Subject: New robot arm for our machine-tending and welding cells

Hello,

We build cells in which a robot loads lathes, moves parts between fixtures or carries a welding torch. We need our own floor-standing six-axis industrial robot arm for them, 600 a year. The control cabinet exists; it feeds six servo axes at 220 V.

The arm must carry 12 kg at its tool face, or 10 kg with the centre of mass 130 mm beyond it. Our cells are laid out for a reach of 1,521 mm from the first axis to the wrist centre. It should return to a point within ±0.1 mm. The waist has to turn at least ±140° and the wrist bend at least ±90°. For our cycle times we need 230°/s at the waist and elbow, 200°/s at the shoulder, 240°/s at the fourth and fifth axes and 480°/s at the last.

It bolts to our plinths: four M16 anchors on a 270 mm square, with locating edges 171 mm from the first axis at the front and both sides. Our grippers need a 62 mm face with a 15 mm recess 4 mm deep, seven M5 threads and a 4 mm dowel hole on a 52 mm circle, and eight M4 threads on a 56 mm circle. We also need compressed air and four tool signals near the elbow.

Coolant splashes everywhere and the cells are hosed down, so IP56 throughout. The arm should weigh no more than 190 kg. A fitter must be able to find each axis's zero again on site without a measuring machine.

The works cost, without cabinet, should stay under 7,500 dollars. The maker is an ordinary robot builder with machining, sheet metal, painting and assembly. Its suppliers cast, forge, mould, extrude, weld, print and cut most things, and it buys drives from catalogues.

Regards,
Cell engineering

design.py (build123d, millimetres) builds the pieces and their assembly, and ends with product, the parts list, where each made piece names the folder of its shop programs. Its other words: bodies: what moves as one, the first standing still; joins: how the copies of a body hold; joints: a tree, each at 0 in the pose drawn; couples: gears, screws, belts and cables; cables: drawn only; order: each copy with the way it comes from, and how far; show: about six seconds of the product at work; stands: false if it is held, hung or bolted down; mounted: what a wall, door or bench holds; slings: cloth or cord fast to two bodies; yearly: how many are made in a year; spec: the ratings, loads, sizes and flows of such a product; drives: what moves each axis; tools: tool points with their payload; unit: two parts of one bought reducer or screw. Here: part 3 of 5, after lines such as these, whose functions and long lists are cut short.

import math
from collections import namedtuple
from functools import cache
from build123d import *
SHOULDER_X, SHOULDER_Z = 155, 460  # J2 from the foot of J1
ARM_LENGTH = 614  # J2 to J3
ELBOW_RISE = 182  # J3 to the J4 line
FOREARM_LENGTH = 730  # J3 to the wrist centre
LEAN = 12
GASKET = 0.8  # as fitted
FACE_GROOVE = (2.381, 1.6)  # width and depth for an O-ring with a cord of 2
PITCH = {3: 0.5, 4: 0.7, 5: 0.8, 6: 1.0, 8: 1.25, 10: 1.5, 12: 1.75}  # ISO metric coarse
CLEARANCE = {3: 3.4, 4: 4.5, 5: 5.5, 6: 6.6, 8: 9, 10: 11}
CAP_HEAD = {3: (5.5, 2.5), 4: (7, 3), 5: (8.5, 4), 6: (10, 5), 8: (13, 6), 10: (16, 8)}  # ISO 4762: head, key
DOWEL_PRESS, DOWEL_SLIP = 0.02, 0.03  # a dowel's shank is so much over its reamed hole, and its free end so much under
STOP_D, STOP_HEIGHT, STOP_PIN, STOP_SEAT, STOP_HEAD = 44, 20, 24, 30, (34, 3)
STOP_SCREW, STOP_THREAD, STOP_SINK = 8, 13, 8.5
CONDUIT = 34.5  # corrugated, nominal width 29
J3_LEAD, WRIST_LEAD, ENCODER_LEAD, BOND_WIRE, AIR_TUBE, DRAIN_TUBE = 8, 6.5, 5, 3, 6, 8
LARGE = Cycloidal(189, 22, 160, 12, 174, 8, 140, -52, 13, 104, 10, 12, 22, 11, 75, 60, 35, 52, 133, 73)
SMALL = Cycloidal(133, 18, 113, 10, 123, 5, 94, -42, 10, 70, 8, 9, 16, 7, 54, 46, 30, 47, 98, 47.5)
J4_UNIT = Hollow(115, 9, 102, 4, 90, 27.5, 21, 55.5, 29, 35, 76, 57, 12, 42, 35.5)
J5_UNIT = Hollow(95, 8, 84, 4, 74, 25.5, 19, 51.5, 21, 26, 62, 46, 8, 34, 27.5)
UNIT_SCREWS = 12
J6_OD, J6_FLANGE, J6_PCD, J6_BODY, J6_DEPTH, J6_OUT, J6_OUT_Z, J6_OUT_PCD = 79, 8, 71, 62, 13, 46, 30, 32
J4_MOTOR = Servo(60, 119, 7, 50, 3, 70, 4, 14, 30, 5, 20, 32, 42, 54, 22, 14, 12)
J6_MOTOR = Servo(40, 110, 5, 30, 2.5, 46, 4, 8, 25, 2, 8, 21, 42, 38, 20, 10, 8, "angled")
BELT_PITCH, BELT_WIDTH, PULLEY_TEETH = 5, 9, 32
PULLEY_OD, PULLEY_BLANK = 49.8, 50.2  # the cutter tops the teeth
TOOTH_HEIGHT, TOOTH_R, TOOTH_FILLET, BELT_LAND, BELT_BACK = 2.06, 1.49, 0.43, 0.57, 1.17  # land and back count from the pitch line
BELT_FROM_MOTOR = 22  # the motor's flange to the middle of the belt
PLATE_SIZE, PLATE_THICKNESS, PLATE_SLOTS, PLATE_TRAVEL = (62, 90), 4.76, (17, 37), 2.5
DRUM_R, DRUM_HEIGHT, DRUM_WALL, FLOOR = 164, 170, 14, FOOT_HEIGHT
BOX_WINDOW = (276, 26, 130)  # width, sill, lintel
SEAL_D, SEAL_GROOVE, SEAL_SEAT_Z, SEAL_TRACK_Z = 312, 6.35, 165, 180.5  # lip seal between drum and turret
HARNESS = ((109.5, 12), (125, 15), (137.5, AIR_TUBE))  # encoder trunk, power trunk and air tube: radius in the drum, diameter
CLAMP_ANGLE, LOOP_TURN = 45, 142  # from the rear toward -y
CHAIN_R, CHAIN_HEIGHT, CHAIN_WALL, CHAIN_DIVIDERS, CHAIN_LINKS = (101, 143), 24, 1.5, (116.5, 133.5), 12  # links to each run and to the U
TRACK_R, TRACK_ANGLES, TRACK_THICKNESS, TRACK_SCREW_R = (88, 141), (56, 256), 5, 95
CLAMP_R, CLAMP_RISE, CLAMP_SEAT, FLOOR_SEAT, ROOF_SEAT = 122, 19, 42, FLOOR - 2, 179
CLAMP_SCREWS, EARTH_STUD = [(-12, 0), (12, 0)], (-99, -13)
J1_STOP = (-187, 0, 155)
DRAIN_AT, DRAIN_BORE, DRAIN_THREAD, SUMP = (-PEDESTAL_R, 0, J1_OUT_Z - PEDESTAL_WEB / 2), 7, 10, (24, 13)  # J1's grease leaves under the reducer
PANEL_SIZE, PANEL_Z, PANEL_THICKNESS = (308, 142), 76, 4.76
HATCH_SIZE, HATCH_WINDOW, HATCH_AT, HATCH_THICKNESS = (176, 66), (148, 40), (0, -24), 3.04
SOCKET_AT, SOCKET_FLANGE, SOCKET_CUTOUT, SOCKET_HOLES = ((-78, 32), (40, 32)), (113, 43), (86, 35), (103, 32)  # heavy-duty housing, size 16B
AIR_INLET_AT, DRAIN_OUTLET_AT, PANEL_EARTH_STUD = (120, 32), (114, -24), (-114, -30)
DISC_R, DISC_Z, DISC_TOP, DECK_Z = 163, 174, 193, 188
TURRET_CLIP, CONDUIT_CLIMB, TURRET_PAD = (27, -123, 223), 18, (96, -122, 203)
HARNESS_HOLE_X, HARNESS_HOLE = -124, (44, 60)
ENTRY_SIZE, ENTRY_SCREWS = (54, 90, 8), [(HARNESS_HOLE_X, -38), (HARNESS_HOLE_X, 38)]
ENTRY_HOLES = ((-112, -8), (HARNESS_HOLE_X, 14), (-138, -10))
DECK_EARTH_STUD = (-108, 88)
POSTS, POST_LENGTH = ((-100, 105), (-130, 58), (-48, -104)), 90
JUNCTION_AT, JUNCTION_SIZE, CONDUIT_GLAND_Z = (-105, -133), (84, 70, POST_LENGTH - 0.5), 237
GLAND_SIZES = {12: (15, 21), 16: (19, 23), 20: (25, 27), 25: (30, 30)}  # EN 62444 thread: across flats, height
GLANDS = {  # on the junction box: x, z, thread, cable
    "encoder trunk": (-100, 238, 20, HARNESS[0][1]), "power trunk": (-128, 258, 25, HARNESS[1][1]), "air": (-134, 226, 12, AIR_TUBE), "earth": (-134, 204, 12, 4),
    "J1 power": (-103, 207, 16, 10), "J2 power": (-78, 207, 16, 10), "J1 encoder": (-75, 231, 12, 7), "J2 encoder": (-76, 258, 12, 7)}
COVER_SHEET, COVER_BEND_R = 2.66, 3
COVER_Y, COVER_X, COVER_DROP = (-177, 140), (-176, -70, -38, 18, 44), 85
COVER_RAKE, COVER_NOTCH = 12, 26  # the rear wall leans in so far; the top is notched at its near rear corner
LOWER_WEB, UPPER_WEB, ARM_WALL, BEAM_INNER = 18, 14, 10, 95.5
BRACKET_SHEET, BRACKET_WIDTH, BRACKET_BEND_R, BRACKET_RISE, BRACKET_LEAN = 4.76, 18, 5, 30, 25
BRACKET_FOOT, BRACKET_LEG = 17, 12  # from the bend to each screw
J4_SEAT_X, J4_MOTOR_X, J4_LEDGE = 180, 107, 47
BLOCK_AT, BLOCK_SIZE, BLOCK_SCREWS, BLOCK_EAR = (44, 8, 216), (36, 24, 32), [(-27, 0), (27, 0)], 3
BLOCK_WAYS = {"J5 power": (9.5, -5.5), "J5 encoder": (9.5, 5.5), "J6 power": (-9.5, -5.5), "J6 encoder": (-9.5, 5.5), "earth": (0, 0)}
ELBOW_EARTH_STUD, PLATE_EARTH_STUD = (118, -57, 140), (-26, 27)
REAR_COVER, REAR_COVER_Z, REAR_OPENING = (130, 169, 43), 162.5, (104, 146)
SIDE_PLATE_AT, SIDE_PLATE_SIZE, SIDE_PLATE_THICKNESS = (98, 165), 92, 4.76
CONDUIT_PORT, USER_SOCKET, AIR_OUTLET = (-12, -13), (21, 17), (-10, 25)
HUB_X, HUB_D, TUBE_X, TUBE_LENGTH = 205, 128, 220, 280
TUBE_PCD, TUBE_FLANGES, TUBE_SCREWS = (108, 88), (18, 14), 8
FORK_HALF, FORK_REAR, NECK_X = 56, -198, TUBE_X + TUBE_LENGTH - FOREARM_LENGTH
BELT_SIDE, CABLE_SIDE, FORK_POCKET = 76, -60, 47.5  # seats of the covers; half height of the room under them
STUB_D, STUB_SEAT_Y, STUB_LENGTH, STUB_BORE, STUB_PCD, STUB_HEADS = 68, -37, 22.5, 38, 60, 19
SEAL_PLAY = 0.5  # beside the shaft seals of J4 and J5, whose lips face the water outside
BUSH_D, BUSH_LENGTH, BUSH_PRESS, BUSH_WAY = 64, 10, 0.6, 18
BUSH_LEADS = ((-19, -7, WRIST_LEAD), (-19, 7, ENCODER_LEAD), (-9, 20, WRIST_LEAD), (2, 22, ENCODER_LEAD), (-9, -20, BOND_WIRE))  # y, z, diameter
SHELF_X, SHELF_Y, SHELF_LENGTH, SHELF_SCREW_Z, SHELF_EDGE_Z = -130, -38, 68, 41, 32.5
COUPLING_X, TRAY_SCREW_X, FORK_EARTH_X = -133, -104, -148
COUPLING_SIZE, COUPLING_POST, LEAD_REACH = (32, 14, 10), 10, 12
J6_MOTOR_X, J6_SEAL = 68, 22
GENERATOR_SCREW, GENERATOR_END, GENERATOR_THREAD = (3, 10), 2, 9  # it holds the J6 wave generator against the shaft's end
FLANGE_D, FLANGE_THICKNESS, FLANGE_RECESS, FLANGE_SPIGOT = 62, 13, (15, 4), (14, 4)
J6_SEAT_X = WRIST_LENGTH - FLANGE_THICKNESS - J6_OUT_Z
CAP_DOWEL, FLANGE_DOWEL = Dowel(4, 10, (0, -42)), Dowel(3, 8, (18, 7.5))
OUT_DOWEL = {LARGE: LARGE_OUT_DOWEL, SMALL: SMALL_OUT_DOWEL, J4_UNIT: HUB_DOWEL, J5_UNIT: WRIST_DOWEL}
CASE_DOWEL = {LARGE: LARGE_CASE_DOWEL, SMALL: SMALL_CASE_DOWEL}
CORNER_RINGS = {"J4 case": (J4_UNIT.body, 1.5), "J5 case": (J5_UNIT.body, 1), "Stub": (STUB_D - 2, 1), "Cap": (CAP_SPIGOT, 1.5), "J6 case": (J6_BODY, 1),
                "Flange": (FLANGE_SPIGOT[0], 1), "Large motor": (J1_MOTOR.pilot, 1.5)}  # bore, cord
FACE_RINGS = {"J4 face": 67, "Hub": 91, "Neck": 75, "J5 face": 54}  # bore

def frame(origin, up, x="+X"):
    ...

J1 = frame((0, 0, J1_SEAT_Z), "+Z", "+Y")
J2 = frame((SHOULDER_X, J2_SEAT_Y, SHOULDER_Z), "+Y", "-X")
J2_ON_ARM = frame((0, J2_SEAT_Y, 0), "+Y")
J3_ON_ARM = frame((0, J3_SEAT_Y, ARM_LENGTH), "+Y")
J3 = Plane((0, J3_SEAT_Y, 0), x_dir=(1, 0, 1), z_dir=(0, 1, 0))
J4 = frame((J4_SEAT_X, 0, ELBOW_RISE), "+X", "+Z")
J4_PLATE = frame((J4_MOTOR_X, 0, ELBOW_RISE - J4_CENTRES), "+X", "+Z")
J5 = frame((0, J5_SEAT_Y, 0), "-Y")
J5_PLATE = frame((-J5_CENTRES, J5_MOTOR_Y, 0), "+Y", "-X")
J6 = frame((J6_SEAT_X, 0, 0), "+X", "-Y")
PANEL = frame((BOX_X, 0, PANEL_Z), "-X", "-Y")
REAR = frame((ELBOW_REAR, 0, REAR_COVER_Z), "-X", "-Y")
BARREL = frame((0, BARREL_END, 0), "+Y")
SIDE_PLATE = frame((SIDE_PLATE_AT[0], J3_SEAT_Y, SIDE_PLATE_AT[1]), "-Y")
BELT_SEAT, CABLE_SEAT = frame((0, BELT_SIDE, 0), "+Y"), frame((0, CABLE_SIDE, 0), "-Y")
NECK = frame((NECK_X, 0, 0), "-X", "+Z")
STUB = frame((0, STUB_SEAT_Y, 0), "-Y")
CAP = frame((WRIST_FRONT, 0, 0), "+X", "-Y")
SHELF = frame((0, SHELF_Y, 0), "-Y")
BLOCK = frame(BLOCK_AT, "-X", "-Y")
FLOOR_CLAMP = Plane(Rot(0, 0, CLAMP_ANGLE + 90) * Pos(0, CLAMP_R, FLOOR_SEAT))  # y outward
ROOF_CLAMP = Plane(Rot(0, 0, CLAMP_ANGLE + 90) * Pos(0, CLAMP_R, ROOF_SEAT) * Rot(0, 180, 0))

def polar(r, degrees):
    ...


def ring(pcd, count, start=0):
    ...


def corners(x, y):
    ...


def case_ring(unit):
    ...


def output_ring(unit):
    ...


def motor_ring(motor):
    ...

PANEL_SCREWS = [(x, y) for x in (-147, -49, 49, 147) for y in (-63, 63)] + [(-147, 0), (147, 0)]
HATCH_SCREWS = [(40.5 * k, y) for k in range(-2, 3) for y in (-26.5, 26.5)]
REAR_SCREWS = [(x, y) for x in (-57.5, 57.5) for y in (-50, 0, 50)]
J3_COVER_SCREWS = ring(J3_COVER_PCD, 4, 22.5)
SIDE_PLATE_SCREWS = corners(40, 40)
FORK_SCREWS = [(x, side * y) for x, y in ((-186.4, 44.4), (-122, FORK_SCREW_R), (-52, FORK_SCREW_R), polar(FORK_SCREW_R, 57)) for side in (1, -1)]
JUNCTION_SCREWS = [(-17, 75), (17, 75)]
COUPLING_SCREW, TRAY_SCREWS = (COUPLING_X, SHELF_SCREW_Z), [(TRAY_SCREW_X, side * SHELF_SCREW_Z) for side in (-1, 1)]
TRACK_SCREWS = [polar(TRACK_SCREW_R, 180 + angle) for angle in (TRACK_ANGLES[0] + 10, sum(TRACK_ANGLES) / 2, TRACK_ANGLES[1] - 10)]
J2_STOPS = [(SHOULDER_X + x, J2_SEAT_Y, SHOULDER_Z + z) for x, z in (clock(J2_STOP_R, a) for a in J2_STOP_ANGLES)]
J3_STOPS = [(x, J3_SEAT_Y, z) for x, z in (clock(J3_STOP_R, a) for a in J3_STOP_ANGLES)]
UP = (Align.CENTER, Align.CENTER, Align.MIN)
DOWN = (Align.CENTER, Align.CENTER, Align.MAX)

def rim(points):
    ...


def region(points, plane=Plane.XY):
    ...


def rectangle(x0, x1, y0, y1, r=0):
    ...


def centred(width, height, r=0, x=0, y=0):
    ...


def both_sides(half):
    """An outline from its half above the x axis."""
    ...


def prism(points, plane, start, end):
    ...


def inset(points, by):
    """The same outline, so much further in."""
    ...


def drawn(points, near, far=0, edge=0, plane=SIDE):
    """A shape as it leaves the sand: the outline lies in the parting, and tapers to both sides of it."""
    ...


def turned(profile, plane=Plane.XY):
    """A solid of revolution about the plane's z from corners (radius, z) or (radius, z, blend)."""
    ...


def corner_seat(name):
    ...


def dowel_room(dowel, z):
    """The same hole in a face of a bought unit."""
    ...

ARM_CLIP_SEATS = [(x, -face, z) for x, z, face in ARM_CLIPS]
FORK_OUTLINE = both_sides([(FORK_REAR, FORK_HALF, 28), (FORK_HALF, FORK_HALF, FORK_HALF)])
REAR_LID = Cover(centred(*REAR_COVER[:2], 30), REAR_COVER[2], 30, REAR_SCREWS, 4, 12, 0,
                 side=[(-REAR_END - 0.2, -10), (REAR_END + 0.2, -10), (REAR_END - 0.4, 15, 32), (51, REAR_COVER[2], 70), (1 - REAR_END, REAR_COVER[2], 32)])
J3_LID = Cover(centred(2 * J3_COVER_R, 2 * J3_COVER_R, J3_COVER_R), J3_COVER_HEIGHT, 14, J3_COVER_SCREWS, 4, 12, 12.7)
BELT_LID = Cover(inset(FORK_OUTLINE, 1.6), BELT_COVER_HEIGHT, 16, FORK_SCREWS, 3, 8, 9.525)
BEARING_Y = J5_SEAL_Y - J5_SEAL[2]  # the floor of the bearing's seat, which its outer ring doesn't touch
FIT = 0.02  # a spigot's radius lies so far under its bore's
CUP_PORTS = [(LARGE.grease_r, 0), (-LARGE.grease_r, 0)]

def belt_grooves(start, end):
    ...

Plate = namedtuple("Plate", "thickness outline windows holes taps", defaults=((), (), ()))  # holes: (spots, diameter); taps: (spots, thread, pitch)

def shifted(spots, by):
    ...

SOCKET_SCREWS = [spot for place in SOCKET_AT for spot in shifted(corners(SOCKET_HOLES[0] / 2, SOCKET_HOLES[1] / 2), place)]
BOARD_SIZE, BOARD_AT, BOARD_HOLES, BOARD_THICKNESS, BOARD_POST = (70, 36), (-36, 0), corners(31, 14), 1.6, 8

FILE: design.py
BATTERY_AT, BATTERY_SIZE, BATTERY_SCREWS = (37, 0), (54, 34, 20), [(-32, 0), (32, 0)]
BULKHEAD_D, DRAIN_BULKHEAD_D = 14, 16

CONNECTOR_PANEL = Plate(PANEL_THICKNESS, centred(*PANEL_SIZE, 5),
                        [centred(*HATCH_WINDOW, 3, *HATCH_AT), *(centred(*SOCKET_CUTOUT, 2, *place) for place in SOCKET_AT)],
                        [(PANEL_SCREWS, CLEARANCE[5])],
                        [(SOCKET_SCREWS + shifted(HATCH_SCREWS, HATCH_AT), 4, PITCH[4]), ([PANEL_EARTH_STUD], 5, PITCH[5]),
                         ([AIR_INLET_AT], BULKHEAD_D, 1), ([DRAIN_OUTLET_AT], DRAIN_BULKHEAD_D, 1)])
BATTERY_HATCH = Plate(HATCH_THICKNESS, centred(*HATCH_SIZE, 5), [], [(HATCH_SCREWS, CLEARANCE[4])],
                      [(shifted(BOARD_HOLES, BOARD_AT) + shifted(BATTERY_SCREWS, BATTERY_AT), 3, PITCH[3])])
MOTOR_PLATE = Plate(PLATE_THICKNESS, centred(*PLATE_SIZE, 6),
                    [centred(2 * PLATE_TRAVEL + CLEARANCE[4], CLEARANCE[4], CLEARANCE[4] / 2, x, y) for x, y in corners(*PLATE_SLOTS)],
                    [([(0, 0)], J4_MOTOR.pilot + 0.4)], [(motor_ring(J4_MOTOR), 4, PITCH[4])])
ELBOW_PLATE = Plate(SIDE_PLATE_THICKNESS, centred(SIDE_PLATE_SIZE, SIDE_PLATE_SIZE, 6), [],
                    [(SIDE_PLATE_SCREWS, CLEARANCE[4]), ([CONDUIT_PORT], 32.5)], [([USER_SOCKET], 16, 1.5), ([AIR_OUTLET], BULKHEAD_D, 1), ([PLATE_EARTH_STUD], 5, PITCH[5])])
RUBBER = 1  # gaskets are squeezed from this to GASKET
PANEL_GASKET = Plate(RUBBER, centred(*PANEL_SIZE, 5), [centred(BOX_WINDOW[0], BOX_WINDOW[2] - BOX_WINDOW[1], 10, 0, 2)], [(PANEL_SCREWS, CLEARANCE[5])])
HATCH_GASKET = Plate(RUBBER, centred(*HATCH_SIZE, 5), [centred(*HATCH_WINDOW, 3)], [(HATCH_SCREWS, CLEARANCE[4])])
REAR_GASKET = Plate(RUBBER, REAR_LID.outline, [centred(REAR_OPENING[0], REAR_OPENING[1] + 4, 22)], [(REAR_SCREWS, CLEARANCE[4])])
J3_GASKET = Plate(RUBBER, J3_LID.outline, [], [(J3_COVER_SCREWS, CLEARANCE[4]), ([(0, 0)], 119)])
SIDE_GASKET = Plate(RUBBER, ELBOW_PLATE.outline, [centred(72, 72, 10)], [(SIDE_PLATE_SCREWS, CLEARANCE[4])])
FORK_GASKET = Plate(RUBBER, BELT_LID.outline, [inset(FORK_OUTLINE, FORK_HALF - FORK_POCKET)], [(FORK_SCREWS, CLEARANCE[3])])
SOCKET_GASKET = Plate(RUBBER, centred(*SOCKET_FLANGE, 4), [centred(*SOCKET_CUTOUT, 2)], [(corners(SOCKET_HOLES[0] / 2, SOCKET_HOLES[1] / 2), CLEARANCE[4])])
ENTRY_GASKET = Plate(RUBBER, centred(*ENTRY_SIZE[:2], 10, HARNESS_HOLE_X), [centred(*HARNESS_HOLE, 20, HARNESS_HOLE_X)], [(ENTRY_SCREWS, CLEARANCE[5])])
BARE_BOARD = Plate(BOARD_THICKNESS, centred(*BOARD_SIZE), [], [(BOARD_HOLES, 3.2)])


def arc_corners(r, start, end, count=4):
    """The corners of an outline that follows a circle about the origin."""
    step = (end - start) / count
    return [polar(r, start), *((*polar(r / math.cos(math.radians(step / 2)), start + step * (k + 0.5)), r) for k in range(count)), polar(r, end)]


CHAIN_TRACK = Plate(TRACK_THICKNESS, [*arc_corners(TRACK_R[1], 180 + TRACK_ANGLES[0], 180 + TRACK_ANGLES[1]), *arc_corners(TRACK_R[0], 180 + TRACK_ANGLES[1], 180 + TRACK_ANGLES[0])],
                    [], [(TRACK_SCREWS, CLEARANCE[5])])


def make_plate(plate):
    with BuildPart() as sheet:
        extrude(region(plate.outline), plate.thickness)
        for window in plate.windows:
            extrude(region(window), plate.thickness, mode=Mode.SUBTRACT)
        for spots, d, *_ in (*plate.holes, *plate.taps):
            with Locations(*spots):
                Hole(d / 2)
    return sheet.part


def make_connector_panel():
    return make_plate(CONNECTOR_PANEL)


def make_battery_hatch():
    return make_plate(BATTERY_HATCH)


def make_motor_plate():
    return make_plate(MOTOR_PLATE)


def make_elbow_side_plate():
    return make_plate(ELBOW_PLATE)


def make_panel_gasket():
    return make_plate(PANEL_GASKET)


def make_hatch_gasket():
    return make_plate(HATCH_GASKET)


def make_rear_cover_gasket():
    return make_plate(REAR_GASKET)


def make_j3_cover_gasket():
    return make_plate(J3_GASKET)


def make_side_plate_gasket():
    return make_plate(SIDE_GASKET)


def make_fork_gasket():
    return make_plate(FORK_GASKET)


def make_battery_board():
    return make_plate(BARE_BOARD)


def make_chain_track():
    return make_plate(CHAIN_TRACK)


BRACKET_BEND = Axis((BRACKET_FOOT, 0, BRACKET_SHEET + BRACKET_BEND_R), (0, -1, 0))
ON_BRACKET = Plane(Pos(BRACKET_BEND.position) * Rot(0, -BRACKET_RISE, 0) * Pos(BRACKET_LEG, 0, -BRACKET_BEND_R) * Rot(0, 0, -90))


def make_conduit_bracket():
    half = BRACKET_WIDTH / 2
    with BuildPart() as bracket:
        extrude(region(both_sides([(-half, half, half), (BRACKET_FOOT, half)])), BRACKET_SHEET)
        revolve(region(rectangle(-half, half, 0, BRACKET_SHEET), Plane.YZ.offset(BRACKET_FOOT)), BRACKET_BEND, BRACKET_RISE)
        add(prism(both_sides([(BRACKET_FOOT, half), (BRACKET_FOOT + BRACKET_LEG + half, half, 3)]), Plane.XY, 0, BRACKET_SHEET).rotate(BRACKET_BEND, BRACKET_RISE))
        Hole(CLEARANCE[6] / 2, BRACKET_SHEET)
        with Locations(ON_BRACKET):
            Hole(3, BRACKET_SHEET)
    return bracket.part


# Turret cover: a top with three skirts bent down. A skirt is its bend's two ends, its angle, and its outline (along the bend, beyond it).
def cover_sheet():
    bend, relief = COVER_BEND_R + COVER_SHEET, 3
    near, far, rear = COVER_Y[0] + bend, COVER_Y[1] - bend, COVER_X[0] + bend
    _, behind_motor, beside_motor, front, toe = COVER_X
    start, drop = rear + relief, COVER_DROP - COVER_BEND_R
    rake = drop * math.tan(math.radians(COVER_RAKE))
    notch_x, notch_y = COVER_X[0] + COVER_NOTCH, COVER_Y[0] + COVER_NOTCH
    top = [(notch_x, near), (front, near), (front, -142, 4), (beside_motor, -142, 4), (beside_motor, -92, 4), (behind_motor, -92, 4), (behind_motor, far),
           (start, far), (start, far - relief), (rear, far - relief), (rear, notch_y), (notch_x, notch_y, 2)]
    width, side, back = far - near - 2 * relief, behind_motor - start, start - notch_x
    skirts = [((notch_x, near), (front, near), 90, [(0, 0), (back, 0), (back + rake, drop, 4), (toe - notch_x, drop, 4), (toe - notch_x, drop - 18, 10), (front - notch_x, 0)]),
              ((behind_motor, far), (start, far), 90, [(0, 0), (0, drop, 4), (side - rake, drop, 4), (side, 0)]),
              ((rear, far - relief), (rear, notch_y), 90 + COVER_RAKE, [(0, 0), (0, drop, 4), (width, drop, 4), (width, 0), (far - relief - notch_y, 0)])]
    return top, skirts


COVER_TOP, COVER_SKIRTS = cover_sheet()


def make_turret_cover():
    with BuildPart() as cover:
        extrude(region(COVER_TOP), COVER_SHEET)
        for start, end, angle, outline in COVER_SKIRTS:
            along = (Vector(end) - Vector(start)).normalized()
            edge, axis = Plane(start, x_dir=along, z_dir=along.cross(Vector(0, 0, 1))), Axis((*start, -COVER_BEND_R), along)
            revolve(region(rectangle(0, math.dist(start, end), 0, COVER_SHEET), edge), axis, angle)
            add(prism(outline, Plane(start, x_dir=along, z_dir=(0, 0, -1)), -COVER_SHEET, 0).rotate(axis, angle))
        with Locations(*POSTS):
            Hole(CLEARANCE[6] / 2)
    return cover.part


# ---------------------------------------------------------------- bought: screws and fittings
def rod(d, start, end, plane=Plane.XY, edge=0):
    """A round bar along z, with chamfered ends."""
    r = d / 2
    ends = [(r - edge, start), (r, start + edge), (r, end - edge), (r - edge, end)] if edge else [(r, start), (r, end)]
    return turned([(0, start), *ends, (0, end)], plane)


def hexagon(across, start, end):
    return prism(ring(across / math.cos(math.pi / 6), 6), Plane.XY, start, end)


def radial(z):
    """A frame that looks out along +x at that height."""
    return frame((0, 0, z), "+X", "+Y")


@cache
def make_cap_screw(d, length):
    head, key = CAP_HEAD[d]
    with BuildPart() as screw:
        add(turned([(0, -length), (0.4 * d, -length), (d / 2, 0.1 * d - length), (d / 2, 0), (head / 2, 0), (head / 2, 0.9 * d), (head / 2 - 0.1 * d, d), (0, d)]))
        add(hexagon(key, 0.45 * d, d), mode=Mode.SUBTRACT)
    return screw.part


def make_set_screw():
    with BuildPart() as screw:
        add(rod(4, -5, 0, edge=0.5))
        add(hexagon(2, -2, 0), mode=Mode.SUBTRACT)
    return screw.part


def make_stop():
    return turned(rectangle(STOP_PIN / 2, STOP_D / 2, 0, STOP_HEIGHT))


def make_dowel(dowel):
    end, shank, half, edge = (dowel.d - DOWEL_SLIP) / 2, (dowel.d + DOWEL_PRESS) / 2, dowel.length / 2, 0.1 * dowel.d
    with BuildPart() as pin:
        add(turned([(0, 0), (end - edge, 0), (end, edge), (end, half), (shank, half), (shank, dowel.length - edge), (shank - edge, dowel.length), (0, dowel.length)]))
        for side in (dowel.d, -dowel.d):
            add(prism([(0.4 * side, 0), (0, 0.58 * side), (side, 0), (0, -0.58 * side)], Plane.XY, 0, half), mode=Mode.SUBTRACT)
    return pin.part


def make_grease_nipple():
    with BuildPart() as nipple:
        add(turned([(0, -5.5), (4, -5.5), (4, 3), (2.4, 5), (2.4, 6.5), (3.25, 8), (2.2, 10.5), (0, 10.5)]))
        add(hexagon(9, 0, 3))
    return nipple.part


def make_grease_plug():
    with BuildPart() as plug:
        add(turned([(0, -8), (4, -8), (4, 0), (6, 0), (6, 3), (0, 3)]))
        add(hexagon(4, -1, 3), mode=Mode.SUBTRACT)
    return plug.part


SEAL_PRESS, LIP_PRESS = 0.3, 0.4  # a shaft seal's rubber jacket is so much larger than its seat, and its lip so much smaller than the shaft


def make_shaft_seal(bore, seat, width=7):
    shaft, r, web = bore / 2, (seat + SEAL_PRESS) / 2, width - 2
    return turned([(shaft + 1, width), (shaft + 0.8, 3), (shaft - LIP_PRESS / 2, 2), (shaft + 1.2, 0.6), (shaft + 3, 0.6), (shaft + 3, web), (r - 1.6, web), (r - 1.6, 0), (r - 0.4, 0),
                   (r, 0.6), (r, width)])


STRETCH = 0.45  # of an O-ring's bore, on a spigot


@cache
def make_o_ring(bore, cord=2):
    return Solid.make_torus((bore + cord) / 2, cord / 2)


def corner_lift(name):
    """From the pilot, and from the face, to the middle of an O-ring in their chamfered corner."""
    return corner_seat(name) * (1 - math.sqrt(0.5))


def make_corner_ring(name):
    pilot, cord = CORNER_RINGS[name]
    return make_o_ring(pilot + 2 * corner_lift(name) - cord, cord)


def make_stub_ring():  # it lies in the corner of the wrist's recess, under the stub's chamfer
    cord = CORNER_RINGS["Stub"][1]
    return make_o_ring(STUB_D - 2 * corner_lift("Stub") - cord, cord)


COPPER = 1  # thickness of the sealing rings, DIN 7603
FLAT_RINGS = {"Plug ring": (8.2, 12, COPPER), "Large gear ring": (6.2, 10, COPPER), "J3 gear ring": (5.2, 9, COPPER), "Plate washer": (4.3, 9, 0.8), "Earth washer": (5.1, 9.2, 1.2),
              "Bulkhead seal": (BULKHEAD_D, 19, RUBBER), "Connector seal": (32, 39, RUBBER), "Socket seal": (16, 20, RUBBER),
              "Drain seal": (DRAIN_BULKHEAD_D, 21, RUBBER)}  # bore, outside, thickness


def make_flat_ring(name):  # the earth washer is split and sprung; it is drawn as pressed flat, without its gap
    bore, outside, thickness = FLAT_RINGS[name]
    return turned(rectangle(bore / 2, outside / 2, 0, thickness))


EARTH_LUG = (8.5, 1.7, 15.75, 4.8)  # width and thickness of the palm, reach of the tube and its diameter


def make_earth_lug():
    palm, thickness, reach, tube = EARTH_LUG
    barrel = frame((0, 0, tube / 2), "+X", "+Y")
    with BuildPart() as lug:
        extrude(region([(-palm / 2, -palm / 2, palm / 2), (8, -palm / 2), (8, palm / 2), (-palm / 2, palm / 2, palm / 2)]), thickness)
        add(rod(tube, 6, reach, barrel))
        add(rod(3.1, reach - 7, reach, barrel), mode=Mode.SUBTRACT)
        Hole(2.65)
    return lug.part


def make_neck_bush():
    with BuildPart() as bush:
        add(rod(BUSH_D + BUSH_PRESS, 0, BUSH_LENGTH, edge=1))
        for y, z, d in BUSH_LEADS:
            with Locations((z, y)):
                Hole(d / 2)
    return bush.part


def make_bearing_ring(size, inner):
    bore, od, width = size
    r0, r1 = (bore / 2, bore / 2 + 3.5) if inner else (bore / 2 + 3.55, od / 2)
    return turned(rectangle(r0, r1, 0, width, 0.3))


def make_post(across, length, d, stud):
    """A hexagon standoff, tapped at the top, with a stud below."""
    with BuildPart() as post:
        add([hexagon(across, 0, length), rod(d, -stud, 0)])
        add(rod(d, length - 2 * d, length), mode=Mode.SUBTRACT)
    return post.part


CLIP_REACH, CLIP_R, CLIP_TAB = 30, CONDUIT / 2 + 2.5, 2


def make_conduit_clip():
    """A lined P-clip: its screw at the origin, its eye along +x."""
    eye, half, root = Plane((CLIP_REACH, 0, CLIP_R), x_dir=(1, 0, 0), z_dir=(0, 1, 0)), 7.5, CLIP_REACH - CLIP_R / 5
    with BuildPart() as clip:
        add(rod(2 * CLIP_R, -half, half, eye))
        extrude(region([(-half, -half, half - 0.5), (root, -half), (root, half), (-half, half, half - 0.5)]), CLIP_TAB)
        add(rod(CONDUIT, -half - 1, half + 1, eye), mode=Mode.SUBTRACT)
        add(rod(6.4, 0, CLIP_TAB), mode=Mode.SUBTRACT)
    return clip.part


def make_lead_coupling():  # plug and socket, drawn mated
    with BuildPart() as coupling:
        extrude(region(centred(*COUPLING_SIZE[1::-1], 2, LEAD_REACH)), COUPLING_SIZE[2])
        extrude(region(rectangle(-5, LEAD_REACH, -5, 5, 4)), CLIP_TAB)
        add(prism(centred(5, 12, 1, LEAD_REACH), Plane.XY, COUPLING_SIZE[2], COUPLING_SIZE[2] + 2))  # latch
        Hole(2.2)
    return coupling.part


def make_plug_block():  # four slim couplings and an earth contact, drawn mated; each plug passes through the J4 cable tube
    width, height, length = BLOCK_SIZE
    with BuildPart() as block:
        add(prism(centred(width, height, 2), Plane.XY, -length / 4, length / 4))
        extrude(region(centred(2 * BLOCK_SCREWS[1][0] + 10, 10, 4)), BLOCK_EAR)
        for name, spot in BLOCK_WAYS.items():
            add(prism(centred(*((4.5, 4.5, 2) if name == "earth" else (*COUPLING_SIZE[1:], 2)), *spot), Plane.XY, -length / 2, length / 2))
        with Locations(*BLOCK_SCREWS):
            Hole(CLEARANCE[4] / 2)
    return block.part


FITTING_D, FITTING_HEIGHT, FITTING_BORE, POTTING = 42, 30, 26, (-10.4, 10)


def make_arm_connector():  # the conduit swivels in it; the leads pass through unbroken, potted in its neck, which seals the elbow and takes their pull
    r = FITTING_D / 2
    with BuildPart() as fitting:
        add(turned([(0, -12), (16, -12), (16, 0), (r + 1, 0), (r + 1, 12), (r, 13), (r, FITTING_HEIGHT, 2), (0, FITTING_HEIGHT)]))
        add([rod(CONDUIT, FITTING_HEIGHT - 12, FITTING_HEIGHT), rod(FITTING_BORE, POTTING[1], FITTING_HEIGHT), rod(FITTING_BORE, -12, POTTING[0])], mode=Mode.SUBTRACT)
    return fitting.part


def make_connector_nut():
    with BuildPart() as nut:
        add(hexagon(36, -5, 0))
        add(rod(32, -5, 0), mode=Mode.SUBTRACT)
    return nut.part


def make_bulkhead(tube, thread_d):
    bore, r = tube / 2, thread_d / 2
    with BuildPart() as union:
        add(turned([(bore, -18), (r, -18), (r, 0), (r - 0.5, 0), (r - 0.5, 13), (r - 1.5, 13), (r - 1.5, 16), (bore, 16)]))
        add(hexagon(thread_d + 3, 0, 5) - rod(tube, 0, 5))
    return union.part


def make_air_bulkhead():
    return make_bulkhead(AIR_TUBE, BULKHEAD_D)


def make_air_elbow():
    branch = frame((0, 0, 24), "-X", "+Y")
    with BuildPart() as elbow:
        add([rod(AIR_TUBE, 2, 18), rod(12, 17, 31, edge=1.5), rod(11, 0, 19, branch, 0.5)])
        add([rod(4, 2, 25), rod(3.5, 0, 19, branch), rod(AIR_TUBE, 7, 19, branch)], mode=Mode.SUBTRACT)
    return elbow.part


def make_drain_bulkhead():
    with BuildPart() as union:
        add(make_bulkhead(DRAIN_TUBE, DRAIN_BULKHEAD_D))
        add(rod(DRAIN_TUBE + 2, 15, 24, edge=0.5))  # blanking plug
    return union.part


DRAIN_FITTING = 18  # its height


def make_drain_fitting():
    with BuildPart() as fitting:
        add([rod(DRAIN_THREAD, -7, 0), hexagon(14, 0, 8), rod(13, 8, DRAIN_FITTING)])
        add([rod(DRAIN_TUBE, 3, DRAIN_FITTING), hexagon(6, -7, 3)], mode=Mode.SUBTRACT)
    return fitting.part


def make_user_socket():
    with BuildPart() as socket:
        add(turned([(0, -15), (8, -15), (8, 0), (7.5, 0), (7.5, 8), (6, 8), (6, 1), (4.2, 1), (4.2, 7), (0, 7)]))
        add(hexagon(19, 0, 3) - rod(12, 1, 3))
    return socket.part


def make_base_socket():
    with BuildPart() as socket:
        extrude(region(centred(*SOCKET_FLANGE, 4)), 5)
        extrude(region(centred(93, SOCKET_FLANGE[1], 4)), 27)
        extrude(region(centred(82, 33, 2)), -24)  # insert and its terminals
        add(prism(centred(84, 34, 2), Plane.XY, 14, 27), mode=Mode.SUBTRACT)
        with Locations(*corners(SOCKET_HOLES[0] / 2, SOCKET_HOLES[1] / 2)):
            Hole(CLEARANCE[4] / 2)
        with Locations((0, 0, 14)), GridLocations(9, 13, 8, 2):  # contacts
            Cylinder(1.25, 9, align=UP)
        for x in (-47.6, 46.4):  # locking lever
            add(prism([(-8, 9, 4), (6, 9, 4), (27, 31, 3), (21, 37, 3), (-8, 20, 4)], Plane.YZ, x, x + 1.2))
        add(rod(6, -47, 47, frame((0, 22, 32), "+X", "+Y")))
    return socket.part


def make_socket_gasket():
    return make_plate(SOCKET_GASKET)


def gland_seat(name):
    """On the junction box, in its own frame."""
    x, z, *_ = GLANDS[name]
    return frame((x - JUNCTION_AT[0], JUNCTION_SIZE[1] / 2, z - DECK_Z), "+Y")


def make_junction_box():  # its terminals aren't drawn
    width, depth, height = JUNCTION_SIZE
    with BuildPart() as box:
        extrude(region(centred(width, depth, 2)), height)
        extrude(region(rectangle(-24, 24, 0, JUNCTION_SCREWS[0][1] + 7, 5)), 4)
        add(rod(FITTING_D, 0, width / 2 + 14, frame((0, TURRET_CLIP[1] - CLIP_R - JUNCTION_AT[1], CONDUIT_GLAND_Z - DECK_Z), "+X", "+Y"), 1))  # gland of the conduit
        for name, (_, _, size, cable) in GLANDS.items():
            (across, length), seat = GLAND_SIZES[size], gland_seat(name)
            add([seat * hexagon(across, -1, 5), rod(across - 1, 0, length, seat, 2), seat * hexagon(across, 9, length - 5)])
            add(rod(cable, 0, length, seat), mode=Mode.SUBTRACT)
        with Locations(*JUNCTION_SCREWS):
            Hole(CLEARANCE[5] / 2)
    return box.part


def make_harness_clamp():
    with BuildPart() as clamp:
        extrude(region(centred(36, 14, 4)), 4)
        add(prism(rectangle(-22.5, 21.5, 7, CLAMP_RISE + 11, 2), Plane.YZ, -5, 5))
        add(prism(centred(10, 14), Plane.XY, 4, 8))
        for r, d in HARNESS:
            add(rod(d, -5, 5, frame((0, r - CLAMP_R, CLAMP_RISE), "+X", "+Y")), mode=Mode.SUBTRACT)
        with Locations(*CLAMP_SCREWS):
            Hole(CLEARANCE[5] / 2)
    return clamp.part


LOOP_LOW, LOOP_HIGH = FLOOR_SEAT + CLAMP_RISE, ROOF_SEAT - CLAMP_RISE
LOOP_R = (LOOP_HIGH - LOOP_LOW) / 2


def loop_frame(degrees, climbed=0):
    """On the middle of the J1 loop, so far round the drum and so many degrees up its U: x outward, z along the chain."""
    degrees += math.degrees(LOOP_R * math.sin(math.radians(climbed)) / CLAMP_R)
    height = LOOP_LOW + LOOP_R * (1 - math.cos(math.radians(climbed)))
    return Plane(Rot(0, 0, 180 + degrees) * Pos(CLAMP_R, 0, height) * Rot(climbed - 90, 0, 0))


def make_cable_chain():  # its links are drawn as one tube
    run = [CLAMP_ANGLE + (LOOP_TURN - CLAMP_ANGLE) * k / CHAIN_LINKS for k in range(1, CHAIN_LINKS)]
    joints = [*map(loop_frame, run), *(loop_frame(LOOP_TURN, 180 * k / CHAIN_LINKS) for k in range(CHAIN_LINKS + 1)), *(loop_frame(angle, 180) for angle in run[::-1])]

    def tube(inner, outer, height, beyond=0):
        ends = loop_frame(CLAMP_ANGLE).offset(5 - beyond), loop_frame(CLAMP_ANGLE, 180).offset(beyond - 5)
        return Solid.make_loft([plane * rim(rectangle(inner - CLAMP_R, outer - CLAMP_R, -height / 2, height / 2)) for plane in (ends[0], *joints, ends[1])], ruled=True)

    walls = CHAIN_R[0] + CHAIN_WALL - 0.5, *CHAIN_DIVIDERS, CHAIN_R[1] - CHAIN_WALL + 0.5
    with BuildPart() as chain:
        add(tube(*CHAIN_R, CHAIN_HEIGHT))
        for inner, outer in zip(walls, walls[1:]):
            add(tube(inner + 0.5, outer - 0.5, CHAIN_HEIGHT - 2 * CHAIN_WALL, 1), mode=Mode.SUBTRACT)
        for clamp in (FLOOR_CLAMP, ROOF_CLAMP):  # over the heads of the clamps' screws
            add(prism(centred(40, 10), clamp, 0, 10), mode=Mode.SUBTRACT)
    return chain.part


def make_cable_entry():
    with BuildPart() as entry:
        extrude(region(ENTRY_GASKET.outline), ENTRY_SIZE[2])
        for spot, d in (*((spot, d) for spot, (_, d) in zip(ENTRY_HOLES, HARNESS)), *((spot, CLEARANCE[5]) for spot in ENTRY_SCREWS)):
            with Locations(spot):
                Hole(d / 2)
    return entry.part


def make_entry_gasket():
    return make_plate(ENTRY_GASKET)


def make_j1_seal():  # its lip is 2 higher when free; its foot is 0.6 wider than the groove, which grips and backs it on both sides
    r, foot, height = SEAL_D / 2 + 0.3, SEAL_GROOVE + 0.6, SEAL_TRACK_Z - SEAL_SEAT_Z + 0.3
    return turned([(r - foot, 0), (r, 0), (r, 7), (r - 4, 7), (r + 0.2, height), (r - 1.8, height), (r - foot, 7)])


def make_battery_box():
    with BuildPart() as box:
        extrude(region(centred(*BATTERY_SIZE[:2], 4)), BATTERY_SIZE[2])
        extrude(region(centred(72, 12, 4)), 3)
        with Locations(*BATTERY_SCREWS):
            Hole(CLEARANCE[3] / 2)
    return box.part


# ---------------------------------------------------------------- bought: servo motors, their insides
def can_length(motor):
    return motor.length - motor.encoder_length


def brake_span(motor):
    return motor.flange + motor.rotor_length + 0.2 * motor.frame, can_length(motor) - 2


def plug_heights(motor):
    """Along the motor: the socket for power and brake, and the encoder's."""
    return can_length(motor) - 0.7 * motor.plug, motor.length - motor.encoder_length / 2


def mouth(motor, k):
    """Where the power (0) or the encoder's (1) lead leaves the motor, with z along the lead."""
    side, skin = 1 - 2 * k, (motor.frame, motor.encoder)[k] / 2
    if motor.outlet == "end":
        return frame((9, side * 11, motor.length + motor.plug_height - 6), "+X", "+Y")
    if motor.outlet == "angled":
        return frame(((motor.frame + motor.plug_height) / 2, -side * (motor.plug / 2 + 1), plug_heights(motor)[k] - motor.plug / 2), "-Z")
    return frame((skin + motor.plug_height, 0, plug_heights(motor)[k]), "+X", "+Y")


def outlet(motor, k):
    """A round socket, or an angled plug."""
    if motor.outlet == "end":
        return prism(rectangle(-motor.plug / 2, motor.plug / 2, 3 - motor.plug_height, 6, 2), mouth(motor, k), -22, 0)
    if motor.outlet == "angled":
        half = motor.plug / 4 + 2
        return prism(rectangle(-motor.plug, motor.plug_height / 2, -half, half, 2), mouth(motor, k), -motor.plug, 0)
    return rod((1, 0.8)[k] * motor.plug, -motor.plug_height - 0.1 * (motor.frame, motor.encoder)[k], 0, mouth(motor, k), 1)


def make_stator(motor):
    half, notch = motor.frame / 2, CAP_HEAD[motor.screw][0] / 2 + 1
    inside = motor.pcd / math.sqrt(8) - notch
    quarter = [(half, inside - 0.05 * half, 1), (inside + 0.05 * half, inside - 0.05 * half, 1), (inside - 0.05 * half, inside + 0.05 * half, 1), (inside - 0.05 * half, half, 1)]
    fluted = [(x * c - y * s, x * s + y * c, r) for c, s in ((1, 0), (0, 1), (-1, 0), (0, -1)) for x, y, r in quarter]
    with BuildPart() as stator:
        extrude(region(centred(motor.frame, motor.frame, 0.09 * motor.frame)), motor.flange)
        add(prism(fluted, Plane.XY, motor.flange, can_length(motor)))
        add(rod(motor.pilot - 0.04, -motor.pilot_length, 1, edge=0.4))
        if motor.outlet != "end":
            add(outlet(motor, 0))
        add(rod(motor.rotor + 1, motor.flange + 3, motor.flange + motor.rotor_length + 7), mode=Mode.SUBTRACT)
        add(rod(0.68 * motor.frame, *brake_span(motor)), mode=Mode.SUBTRACT)
        add(rod(motor.shaft + 0.1, -motor.pilot_length, motor.length), mode=Mode.SUBTRACT)
        with Locations(*motor_ring(motor)):
            Cylinder(CLEARANCE[motor.screw] / 2, motor.flange, align=UP, mode=Mode.SUBTRACT)
    return stator.part


def key_depth(motor):
    return {2: 1.2, 5: 3, 6: 3.5}[motor.key]  # DIN 6885


def key_seat(motor):
    """The floor of the shaft's keyway, in the motor's frame."""
    return frame((motor.shaft / 2 - key_depth(motor), 0, 2 + motor.key_length / 2 - motor.shaft_length), "+X", "+Z")


def make_key(motor):
    return prism(centred(motor.key_length, motor.key, motor.key / 2), Plane.XY, 0, motor.key)


def keyed_bore(motor, start, end):
    top = motor.shaft / 2 - key_depth(motor) + motor.key + 0.3
    return [rod(motor.shaft + 0.02, start, end), prism(rectangle(0, top, -motor.key / 2, motor.key / 2), Plane.XY, start, end)]


def make_rotor(motor, end_screw=0, depth=16):
    with BuildPart() as rotor:
        add(rod(motor.shaft, -motor.shaft_length, can_length(motor) + 6, edge=0.5))
        add(rod(motor.rotor, motor.flange + 5, motor.flange + motor.rotor_length + 5))
        add(rod(0.6 * motor.encoder, can_length(motor) + 4, can_length(motor) + 6))  # code disc
        add(key_seat(motor) * make_key(motor), mode=Mode.SUBTRACT)
        if end_screw:
            add(rod(end_screw, -motor.shaft_length, depth - motor.shaft_length), mode=Mode.SUBTRACT)
    return rotor.part


def make_brake(motor):
    return turned(rectangle(motor.shaft / 2 + 0.3, 0.34 * motor.frame, *brake_span(motor), 0.5))


def make_encoder(motor):
    r, start = motor.encoder / 2, can_length(motor)
    with BuildPart() as encoder:
        if motor.corner:
            add(drawn(centred(2 * r, 2 * r, motor.corner), motor.encoder_length, edge=0.12 * r, plane=Plane.XY.offset(start)))
        else:
            add(turned([(0, start), (r, start), (r, motor.length, 0.12 * r), (0, motor.length)]))
        add(rod(1.4 * r, start, start + 8), mode=Mode.SUBTRACT)
        add([outlet(motor, k) for k in ((0, 1) if motor.outlet == "end" else (1,))])
    return encoder.part


# ---------------------------------------------------------------- bought: cycloidal reducers, their insides
PINS = 40
GEAR_SCREW = {LARGE: (6, 30), SMALL: (5, 25)}


def stack(unit):
    """Heights inside the case: the output's bearing, the two discs and the motor side's bearing, each as start and end."""
    low = unit.out_z + unit.out_proud + 3
    span = unit.pilot_length - low
    widths, out = (round(0.23 * span), round(0.19 * span), round(0.19 * span), round(0.23 * span)), []
    for width in widths:
        out.append((low, low + width))
        low += width + 1
    return out


def races(unit):
    return unit.pilot / 2 - 6 - round(0.075 * unit.pilot), unit.pilot / 2 - 6


def pillars(unit):
    return ring(1.08 * unit.crank_pcd, 3, 60)


def face_ring(unit):
    """Bore of the O-ring in the output's face."""
    return round(0.75 * unit.out_pcd)


def make_case(unit):
    (_, outer), levels, pilot, low = races(unit), stack(unit), unit.pilot / 2 - FIT, unit.out_z + unit.out_proud
    top, groove = unit.pilot_length, unit.pilot / 2 - 1.55
    with BuildPart() as case:
        add(turned([(unit.out / 2 + 0.3, low), (pilot, low), (pilot, -unit.flange), (unit.od / 2, -unit.flange, 1), (unit.od / 2, 0, 1), (pilot, 0),
                    (pilot, 3.65), (groove, 3.65), (groove, 6.35), (pilot, 6.35), (pilot, top - 1), (pilot - 1, top), (outer, top),
                    (outer, levels[3][0]), (outer - 4, levels[3][0]), (outer - 4, levels[0][1]), (outer, levels[0][1]), (outer, levels[0][0]), (unit.out / 2 + 0.3, levels[0][0])]))
        with Locations((0, 0, levels[1][0])), PolarLocations(outer - 4, PINS):
            Cylinder(unit.pilot / 70, levels[2][1] - levels[1][0], align=UP)
        with Locations(*case_ring(unit)):
            Cylinder(CLEARANCE[unit.case_screw] / 2, unit.flange, align=DOWN, mode=Mode.SUBTRACT)
        add(dowel_room(CASE_DOWEL[unit], 0), mode=Mode.SUBTRACT)
    return case.part


def make_carrier(unit):
    (inner, _), levels, out, face, groove = races(unit), stack(unit), unit.out / 2 - FIT, unit.out_z, face_ring(unit) / 2 + 1
    centre = 0.17 * unit.crank_pcd
    with BuildPart() as carrier:
        add(turned([(centre, face), (groove - 1.35, face), (groove - 1.35, face + 1.55), (groove + 1.35, face + 1.55), (groove + 1.35, face), (out - 1, face), (out, face + 1),
                    (out, levels[0][0] - 0.5), (inner, levels[0][0] - 0.5), (inner, levels[0][1]), (centre, levels[0][1])]))
        add(turned(rectangle(centre, inner, levels[3][0], unit.gear_z - 1)))
        with Locations((0, 0, levels[0][1])), Locations(*pillars(unit)):
            Cylinder(0.17 * unit.crank_pcd, levels[3][0] - levels[0][1], align=UP)
        with Locations((0, 0, levels[0][0] + 3)), PolarLocations(unit.crank_pcd / 2, 3):
            Cylinder(0.1 * unit.crank_pcd, 2 * unit.pilot, align=UP, mode=Mode.SUBTRACT)
        with Locations((0, 0, face)), Locations(*output_ring(unit)):
            Cylinder(unit.out_screw / 2, 1.6 * unit.out_screw, align=UP, mode=Mode.SUBTRACT)
        add(dowel_room(OUT_DOWEL[unit], face), mode=Mode.SUBTRACT)
    return carrier.part


@cache
def make_main_bearing(unit):
    (inner, outer), (start, end) = races(unit), stack(unit)[0]
    return turned(rectangle(inner + 0.02, outer, 0, end - start, 0.8))


@cache
def make_cycloid_disc(unit):
    (start, end), r = stack(unit)[1], races(unit)[1] - 4.3 - unit.pilot / 70
    with BuildPart() as disc:
        Cylinder(r, end - start, align=UP)
        with PolarLocations(r + 0.5, PINS - 1):
            Hole(unit.pilot / 52)
        with Locations(*pillars(unit)):
            Hole(0.17 * unit.crank_pcd + 1.5)
        with PolarLocations(unit.crank_pcd / 2, 3):
            Hole(0.14 * unit.crank_pcd)
        Hole(0.17 * unit.crank_pcd)
    return disc.part


def pinion_r(unit, ratio):
    """Pitch radius of the input gear: the ratio is 1 + PINS x the spur stage's."""
    return unit.crank_pcd / 2 / (1 + (ratio - 1) / PINS)


def make_crankshaft(unit, ratio):
    levels = stack(unit)
    with BuildPart() as crank:
        add(rod(0.2 * unit.crank_pcd, levels[0][0] + 3, unit.gear_z))
        add(rod(0.28 * unit.crank_pcd, levels[1][0], levels[2][1]))
        add(rod(unit.crank_pcd - 2 * pinion_r(unit, ratio) - 0.4, unit.gear_z, unit.back - 1, edge=0.5))  # spur gear, at its pitch circle
    return crank.part

def make_input_gear(unit, motor, ratio):
    top, shaft_end = unit.motor_z - motor.pilot_length - 0.5, unit.motor_z - motor.shaft_length
    with BuildPart() as gear:
        add(rod(2 * pinion_r(unit, ratio) - 0.4, unit.gear_z, unit.back + 2, edge=0.5))
        add(rod(unit.hub, unit.back + 0.5, top, edge=1))
        add(keyed_bore(motor, shaft_end, top), mode=Mode.SUBTRACT)
        Hole(CLEARANCE[GEAR_SCREW[unit][0]] / 2)
    return gear.part


# ---------------------------------------------------------------- bought: belts, and strain wave units with their insides
def make_hollow_housing(unit):
    body, low, top, shaft = unit.body / 2 - FIT, -unit.depth, unit.out_z - 3, unit.shaft / 2 + 0.45
    with BuildPart() as housing:
        add(turned([(shaft, low), (body - 0.8, low), (body, low + 0.8), (body, 0), (unit.od / 2, 0, 0.5), (unit.od / 2, unit.flange, 0.5), (body, unit.flange), (body, top - 0.8),
                    (body - 0.8, top), (unit.out / 2 + 0.05, top), (unit.out / 2 + 0.05, 2), (0.36 * unit.body, 2), (0.36 * unit.body, low + 6), (shaft, low + 6)]))
        with PolarLocations(unit.pcd / 2, UNIT_SCREWS):
            Hole(CLEARANCE[unit.screw] / 2)
    return housing.part


def make_hollow_output(unit):
    out, cup, shaft = unit.out / 2 - FIT, 0.36 * unit.body - 0.3, unit.shaft / 2 + 0.45
    with BuildPart() as output:  # with its flexspline
        add(turned([(shaft, 2.3), (cup - 1, 2.3), (cup - 1, 7 - unit.depth), (cup, 7 - unit.depth), (cup, 2.3), (out, 2.3), (out, unit.out_z - 0.5), (out - 0.5, unit.out_z), (shaft, unit.out_z)]))
        with Locations((0, 0, unit.out_z)), Locations(*output_ring(unit)):
            Hole(2, 6)
        add(dowel_room(OUT_DOWEL[unit], unit.out_z), mode=Mode.SUBTRACT)
    return output.part


def input_end(unit):
    return unit.out_z + 1 - unit.length


def make_hollow_input(unit):
    low, shaft, cam, end = input_end(unit), unit.shaft / 2, 0.36 * unit.body - 1.6, unit.in_d / 2 - FIT
    with BuildPart() as hollow:  # with its wave generator
        add(turned([(unit.bore / 2, low), (end - 0.4, low), (end, low + 0.4), (end, -unit.depth - 0.4), (shaft, -unit.depth - 0.4), (shaft, 8 - unit.depth), (cam, 8 - unit.depth),
                    (cam, 17 - unit.depth), (shaft, 17 - unit.depth), (shaft, unit.out_z + 1), (unit.bore / 2, unit.out_z + 1)]))
        with Locations((0, 0, low)), PolarLocations(unit.in_pcd / 2, 6):
            Cylinder(1.5, 4.5, align=UP, mode=Mode.SUBTRACT)
    return hollow.part


def make_j6_housing():
    body, top = J6_BODY / 2 - FIT, J6_OUT_Z - 1
    with BuildPart() as housing:
        add(turned([(21.5, -J6_DEPTH), (body - 0.8, -J6_DEPTH), (body, 0.8 - J6_DEPTH), (body, 0), (J6_OD / 2, 0, 0.5), (J6_OD / 2, J6_FLANGE, 0.5), (body, J6_FLANGE), (body, top, 1),
                    (J6_OUT / 2 + 0.05, top), (J6_OUT / 2 + 0.05, 12), (21.5, 12)]))
        with PolarLocations(J6_PCD / 2, 8, 22.5):
            Hole(CLEARANCE[4] / 2)
    return housing.part


def make_j6_output():
    with BuildPart() as output:  # with its flexspline
        add(turned([(0, 12.3), (20.2, 12.3), (20.2, -12), (21.2, -12), (21.2, 12.3), (J6_OUT / 2, 12.3), (J6_OUT / 2, J6_OUT_Z, 0.5), (0, J6_OUT_Z)]))
        with Locations((0, 0, J6_OUT_Z)):
            CounterSinkHole(FLANGE_SPIGOT[0] / 2, FLANGE_SPIGOT[0] / 2 + corner_seat("Flange"), FLANGE_SPIGOT[1] + 1, 90)
            Hole(4)  # way for the generator's screw; the tool flange closes it
            with PolarLocations(J6_OUT_PCD / 2, 8):
                Hole(2.5, 8)
        add(dowel_room(FLANGE_DOWEL, J6_OUT_Z), mode=Mode.SUBTRACT)
    return output.part


def make_j6_wave_generator():  # the floor of its bore seats on the end of the motor's shaft
    with BuildPart() as generator:
        add(rod(18, -12.5, GENERATOR_END, edge=0.5))
        add(rod(39.8, -11, -4))
        add(keyed_bore(J6_MOTOR, -12.5, J6_MOTOR_X + J6_MOTOR.shaft_length - J6_SEAT_X), mode=Mode.SUBTRACT)
        Hole(CLEARANCE[GENERATOR_SCREW[0]] / 2)
    return generator.part


PULLEY_FROM_MOTOR, PULLEY_SET_SCREW = 7, 4


def make_motor_pulley():
    middle = BELT_FROM_MOTOR - PULLEY_FROM_MOTOR
    with BuildPart() as pulley:
        add(rod(PULLEY_BLANK, middle - 5.5, middle + 5.5))
        belt_grooves(middle - 5.5, middle + 5.5)
        add([rod(30, 0, middle - 7), rod(55, middle - 7, middle - 5.5), rod(55, middle + 5.5, middle + 7)])
        add([*keyed_bore(J4_MOTOR, 0, middle + 7), rod(4, 0, 15, radial(PULLEY_SET_SCREW))], mode=Mode.SUBTRACT)
    return pulley.part


def make_belt(centres):
    """Round two equal pulleys, at the origin and on +x."""
    r = PULLEY_TEETH * BELT_PITCH / (2 * math.pi)
    back, lap, tip = r + BELT_BACK, centres + math.pi * r, -BELT_LAND - TOOTH_HEIGHT
    tooth = [(-TOOTH_R, -BELT_LAND, TOOTH_FILLET), (-TOOTH_R, tip, TOOTH_R), (TOOTH_R, tip, TOOTH_R), (TOOTH_R, -BELT_LAND, TOOTH_FILLET)]

    def along(s, u, h):
        half, s = divmod(s, lap)
        turn = max(s - centres, 0) / r
        x, y = min(s, centres) + (r + h) * math.sin(turn) + u * math.cos(turn), (r + h) * math.cos(turn) - u * math.sin(turn)
        return (centres - x, -y) if half else (x, y)

    inside = [(*along(k * BELT_PITCH, u, h), blend) for k in range(round(2 * lap / BELT_PITCH)) for u, h, blend in tooth]
    with BuildPart() as belt:
        add(prism(rectangle(-back, centres + back, -back, back, back), Plane.XY, -BELT_WIDTH / 2, BELT_WIDTH / 2))
        add(prism(inside, Plane.XY, -BELT_WIDTH, BELT_WIDTH), mode=Mode.SUBTRACT)
    return belt.part


# ---------------------------------------------------------------- where everything stands
ON_ARM = Location((SHOULDER_X, 0, SHOULDER_Z), (0, -LEAN, 0))
ON_ELBOW = Pos((ON_ARM * Pos(0, 0, ARM_LENGTH)).position)
ON_WRIST = ON_ELBOW * Pos(FOREARM_LENGTH, 0, ELBOW_RISE)
FLIP = Rot(180, 0, 0)


def up(z):
    return Pos(0, 0, z)


AT_J1, AT_J2, AT_J3 = J1.location, J2.location, ON_ELBOW * J3.location
AT_J4, AT_J5, AT_J6 = ON_ELBOW * J4.location, ON_WRIST * J5.location, ON_WRIST * J6.location
J2_OUTPUT, J3_OUTPUT = ON_ARM * J2_ON_ARM.location, ON_ARM * J3_ON_ARM.location
AT_J4_PLATE, AT_J5_PLATE = ON_ELBOW * J4_PLATE.location, ON_WRIST * J5_PLATE.location
AT_MOTOR = {"J1": AT_J1 * up(LARGE.motor_z), "J2": AT_J2 * up(LARGE.motor_z), "J3": AT_J3 * up(SMALL.motor_z),
            "J4": AT_J4_PLATE * FLIP, "J5": AT_J5_PLATE * FLIP, "J6": AT_J6 * up(J6_MOTOR_X - J6_SEAT_X) * FLIP}
AT_J4_PULLEY, AT_J5_PULLEY = AT_J4 * up(input_end(J4_UNIT)) * FLIP, AT_J5 * up(input_end(J5_UNIT)) * FLIP
AT_HUB = AT_J4 * up(HUB_X - J4_SEAT_X)
AT_TUBE = AT_J4 * up(TUBE_X - J4_SEAT_X) * Rot(0, 0, 180 / TUBE_SCREWS)
AT_STUB, AT_CAP, AT_FLANGE = ON_WRIST * STUB.location, ON_WRIST * CAP.location, AT_J6 * up(J6_OUT_Z)
AT_PANEL = PANEL.location * up(GASKET)
PANEL_FACE = AT_PANEL * up(PANEL_THICKNESS)
AT_SOCKETS = [PANEL_FACE * Pos(*spot, GASKET) for spot in SOCKET_AT]
AT_HATCH = PANEL_FACE * Pos(*HATCH_AT, GASKET)
AT_BOARD, AT_BATTERY = AT_HATCH * Pos(*BOARD_AT) * FLIP * up(BOARD_POST), AT_HATCH * Pos(*BATTERY_AT) * FLIP
AT_REAR, AT_BARREL, AT_SIDE = (ON_ELBOW * seat.location * up(GASKET) for seat in (REAR, BARREL, SIDE_PLATE))
SIDE_FACE = AT_SIDE * up(SIDE_PLATE_THICKNESS)
AT_BULKHEADS = [PANEL_FACE * Pos(*AIR_INLET_AT, GASKET), SIDE_FACE * Pos(*AIR_OUTLET, GASKET)]
AT_CONNECTOR, AT_USER_SOCKET = (SIDE_FACE * Pos(*spot, GASKET) for spot in (CONDUIT_PORT, USER_SOCKET))
AT_NECK = ON_WRIST * NECK.location
AT_SHELF = ON_WRIST * SHELF.location
AT_COUPLINGS = [AT_SHELF * Pos(*COUPLING_SCREW, z) * Rot(0, 0, -90) for z in (0, CLIP_TAB + COUPLING_POST)]
AT_GUIDES, AT_BLOCK = ON_WRIST * CABLE_SEAT.location, ON_ELBOW * BLOCK.location
AT_BEARING = ON_WRIST * frame((0, BEARING_Y - SEAL_PLAY, 0), "-Y").location
AT_LUGS = [Pos(*EARTH_STUD, FLOOR_SEAT) * Rot(0, 0, 90), Pos(*DECK_EARTH_STUD, DECK_Z) * Rot(0, 0, -90),  # all on bare metal
           AT_PANEL * Pos(*PANEL_EARTH_STUD) * FLIP * Rot(0, 0, -90), ON_ELBOW * frame(ELBOW_EARTH_STUD, "-Y", "+Z").location,
           AT_SIDE * Pos(*PLATE_EARTH_STUD) * FLIP * Rot(0, 0, 90), AT_SHELF * Pos(FORK_EARTH_X, -SHELF_SCREW_Z) * Rot(0, 0, 180)]
AT_DRAIN, AT_DRAIN_OUTLET = frame(DRAIN_AT, "-X", "+Y").location, PANEL_FACE * Pos(*DRAIN_OUTLET_AT, GASKET)
ON_LUGS = [place * up(EARTH_LUG[1]) for place in AT_LUGS]
AT_PLUGS = [AT_MOTOR["J1"] * Pos(*CUP_PORTS[1]), AT_J2 * up(LARGE.out_z - LOWER_WEB) * FLIP, AT_J3 * up(SMALL.out_z - UPPER_WEB) * FLIP]
AT_GEAR_TIPS = [place * up(unit.gear_z) * FLIP for place, unit in ((AT_J1, LARGE), (AT_J2, LARGE), (AT_J3, SMALL))]
AT_BELT_COVER, AT_CABLE_COVER = (ON_WRIST * seat.location * up(GASKET) for seat in (BELT_SEAT, CABLE_SEAT))
UNDER = up(-(GASKET + RUBBER) / 2)  # a gasket under its cover
AT_ENTRY, AT_JUNCTION, AT_COVER = up(DECK_Z + GASKET), Pos(*JUNCTION_AT, DECK_Z), up(DECK_Z + POST_LENGTH)
AT_STOPS = [Pos(J1_STOP), *(frame(p, "-Y").location for p in J2_STOPS), *(ON_ELBOW * frame(p, "-Y").location for p in J3_STOPS)]
AT_BRACKET = ON_ARM * frame(ARM_CLIP_SEATS[1], "-Y", "+Z").location * Rot(0, 0, -BRACKET_LEAN)
AT_CLIPS = [frame(TURRET_CLIP, "-Y", "+Z").location * Rot(0, 0, CONDUIT_CLIMB), ON_ARM * frame(ARM_CLIP_SEATS[0], "-Y").location, AT_BRACKET * ON_BRACKET.location]


def spread(place, spots, z=0, flip=False):
    return [place * Pos(x, y, z) * (FLIP if flip else Pos()) for x, y in spots]


def in_corner(seat, name):
    """An O-ring in its place under the face that a pilot stands on."""
    return seat * up(-corner_lift(name)) * make_corner_ring(name)


def in_groove(face, name):
    return face * up(-FACE_GROOVE[1] / 2) * make_o_ring(FACE_RINGS[name])


AT_PLATE_WASHERS = [*spread(AT_J4_PLATE, corners(*PLATE_SLOTS), 0, True), *spread(AT_J5_PLATE, corners(*PLATE_SLOTS), PLATE_THICKNESS)]
ON_PLATE_WASHERS = [place * up(FLAT_RINGS["Plate washer"][2]) for place in AT_PLATE_WASHERS]
ON_STOPS = [place * up(STOP_HEIGHT + STOP_HEAD[1] - STOP_SINK) for place in AT_STOPS]
ON_EARTH_WASHERS = [place * up(FLAT_RINGS["Earth washer"][2]) for place in ON_LUGS]
Screws = namedtuple("Screws", "d length body places")
SCREWS = {  # ISO 4762, class 12.9, with medium thread lock, which also seals the holes that are tapped through
    "Panel screw": Screws(5, 12, "base", spread(PANEL_FACE, PANEL_SCREWS)),
    "Socket screw": Screws(4, 10, "base", spread(PANEL_FACE, SOCKET_SCREWS, GASKET + 5)),
    "Hatch screw": Screws(4, 8, "base", spread(AT_HATCH, HATCH_SCREWS, HATCH_THICKNESS)),
    "Board screw": Screws(3, 6, "base", spread(AT_BOARD, BOARD_HOLES, BOARD_THICKNESS)),
    "Battery screw": Screws(3, 6, "base", spread(AT_BATTERY, BATTERY_SCREWS, 3)),
    "Harness clamp screw": Screws(5, 12, "base", spread(FLOOR_CLAMP.location, CLAMP_SCREWS, 4)),
    "Track screw": Screws(5, 12, "base", spread(up(FLOOR), TRACK_SCREWS, TRACK_THICKNESS)),
    "Turret clamp screw": Screws(5, 12, "turret", spread(ROOF_CLAMP.location, CLAMP_SCREWS, 4)),
    "Base earth screw": Screws(5, 10, "base", ON_EARTH_WASHERS[:1]),
    "Panel earth screw": Screws(5, 8, "base", ON_EARTH_WASHERS[2:3]),
    "J1 stop screw": Screws(STOP_SCREW, 55, "base", ON_STOPS[:1]),
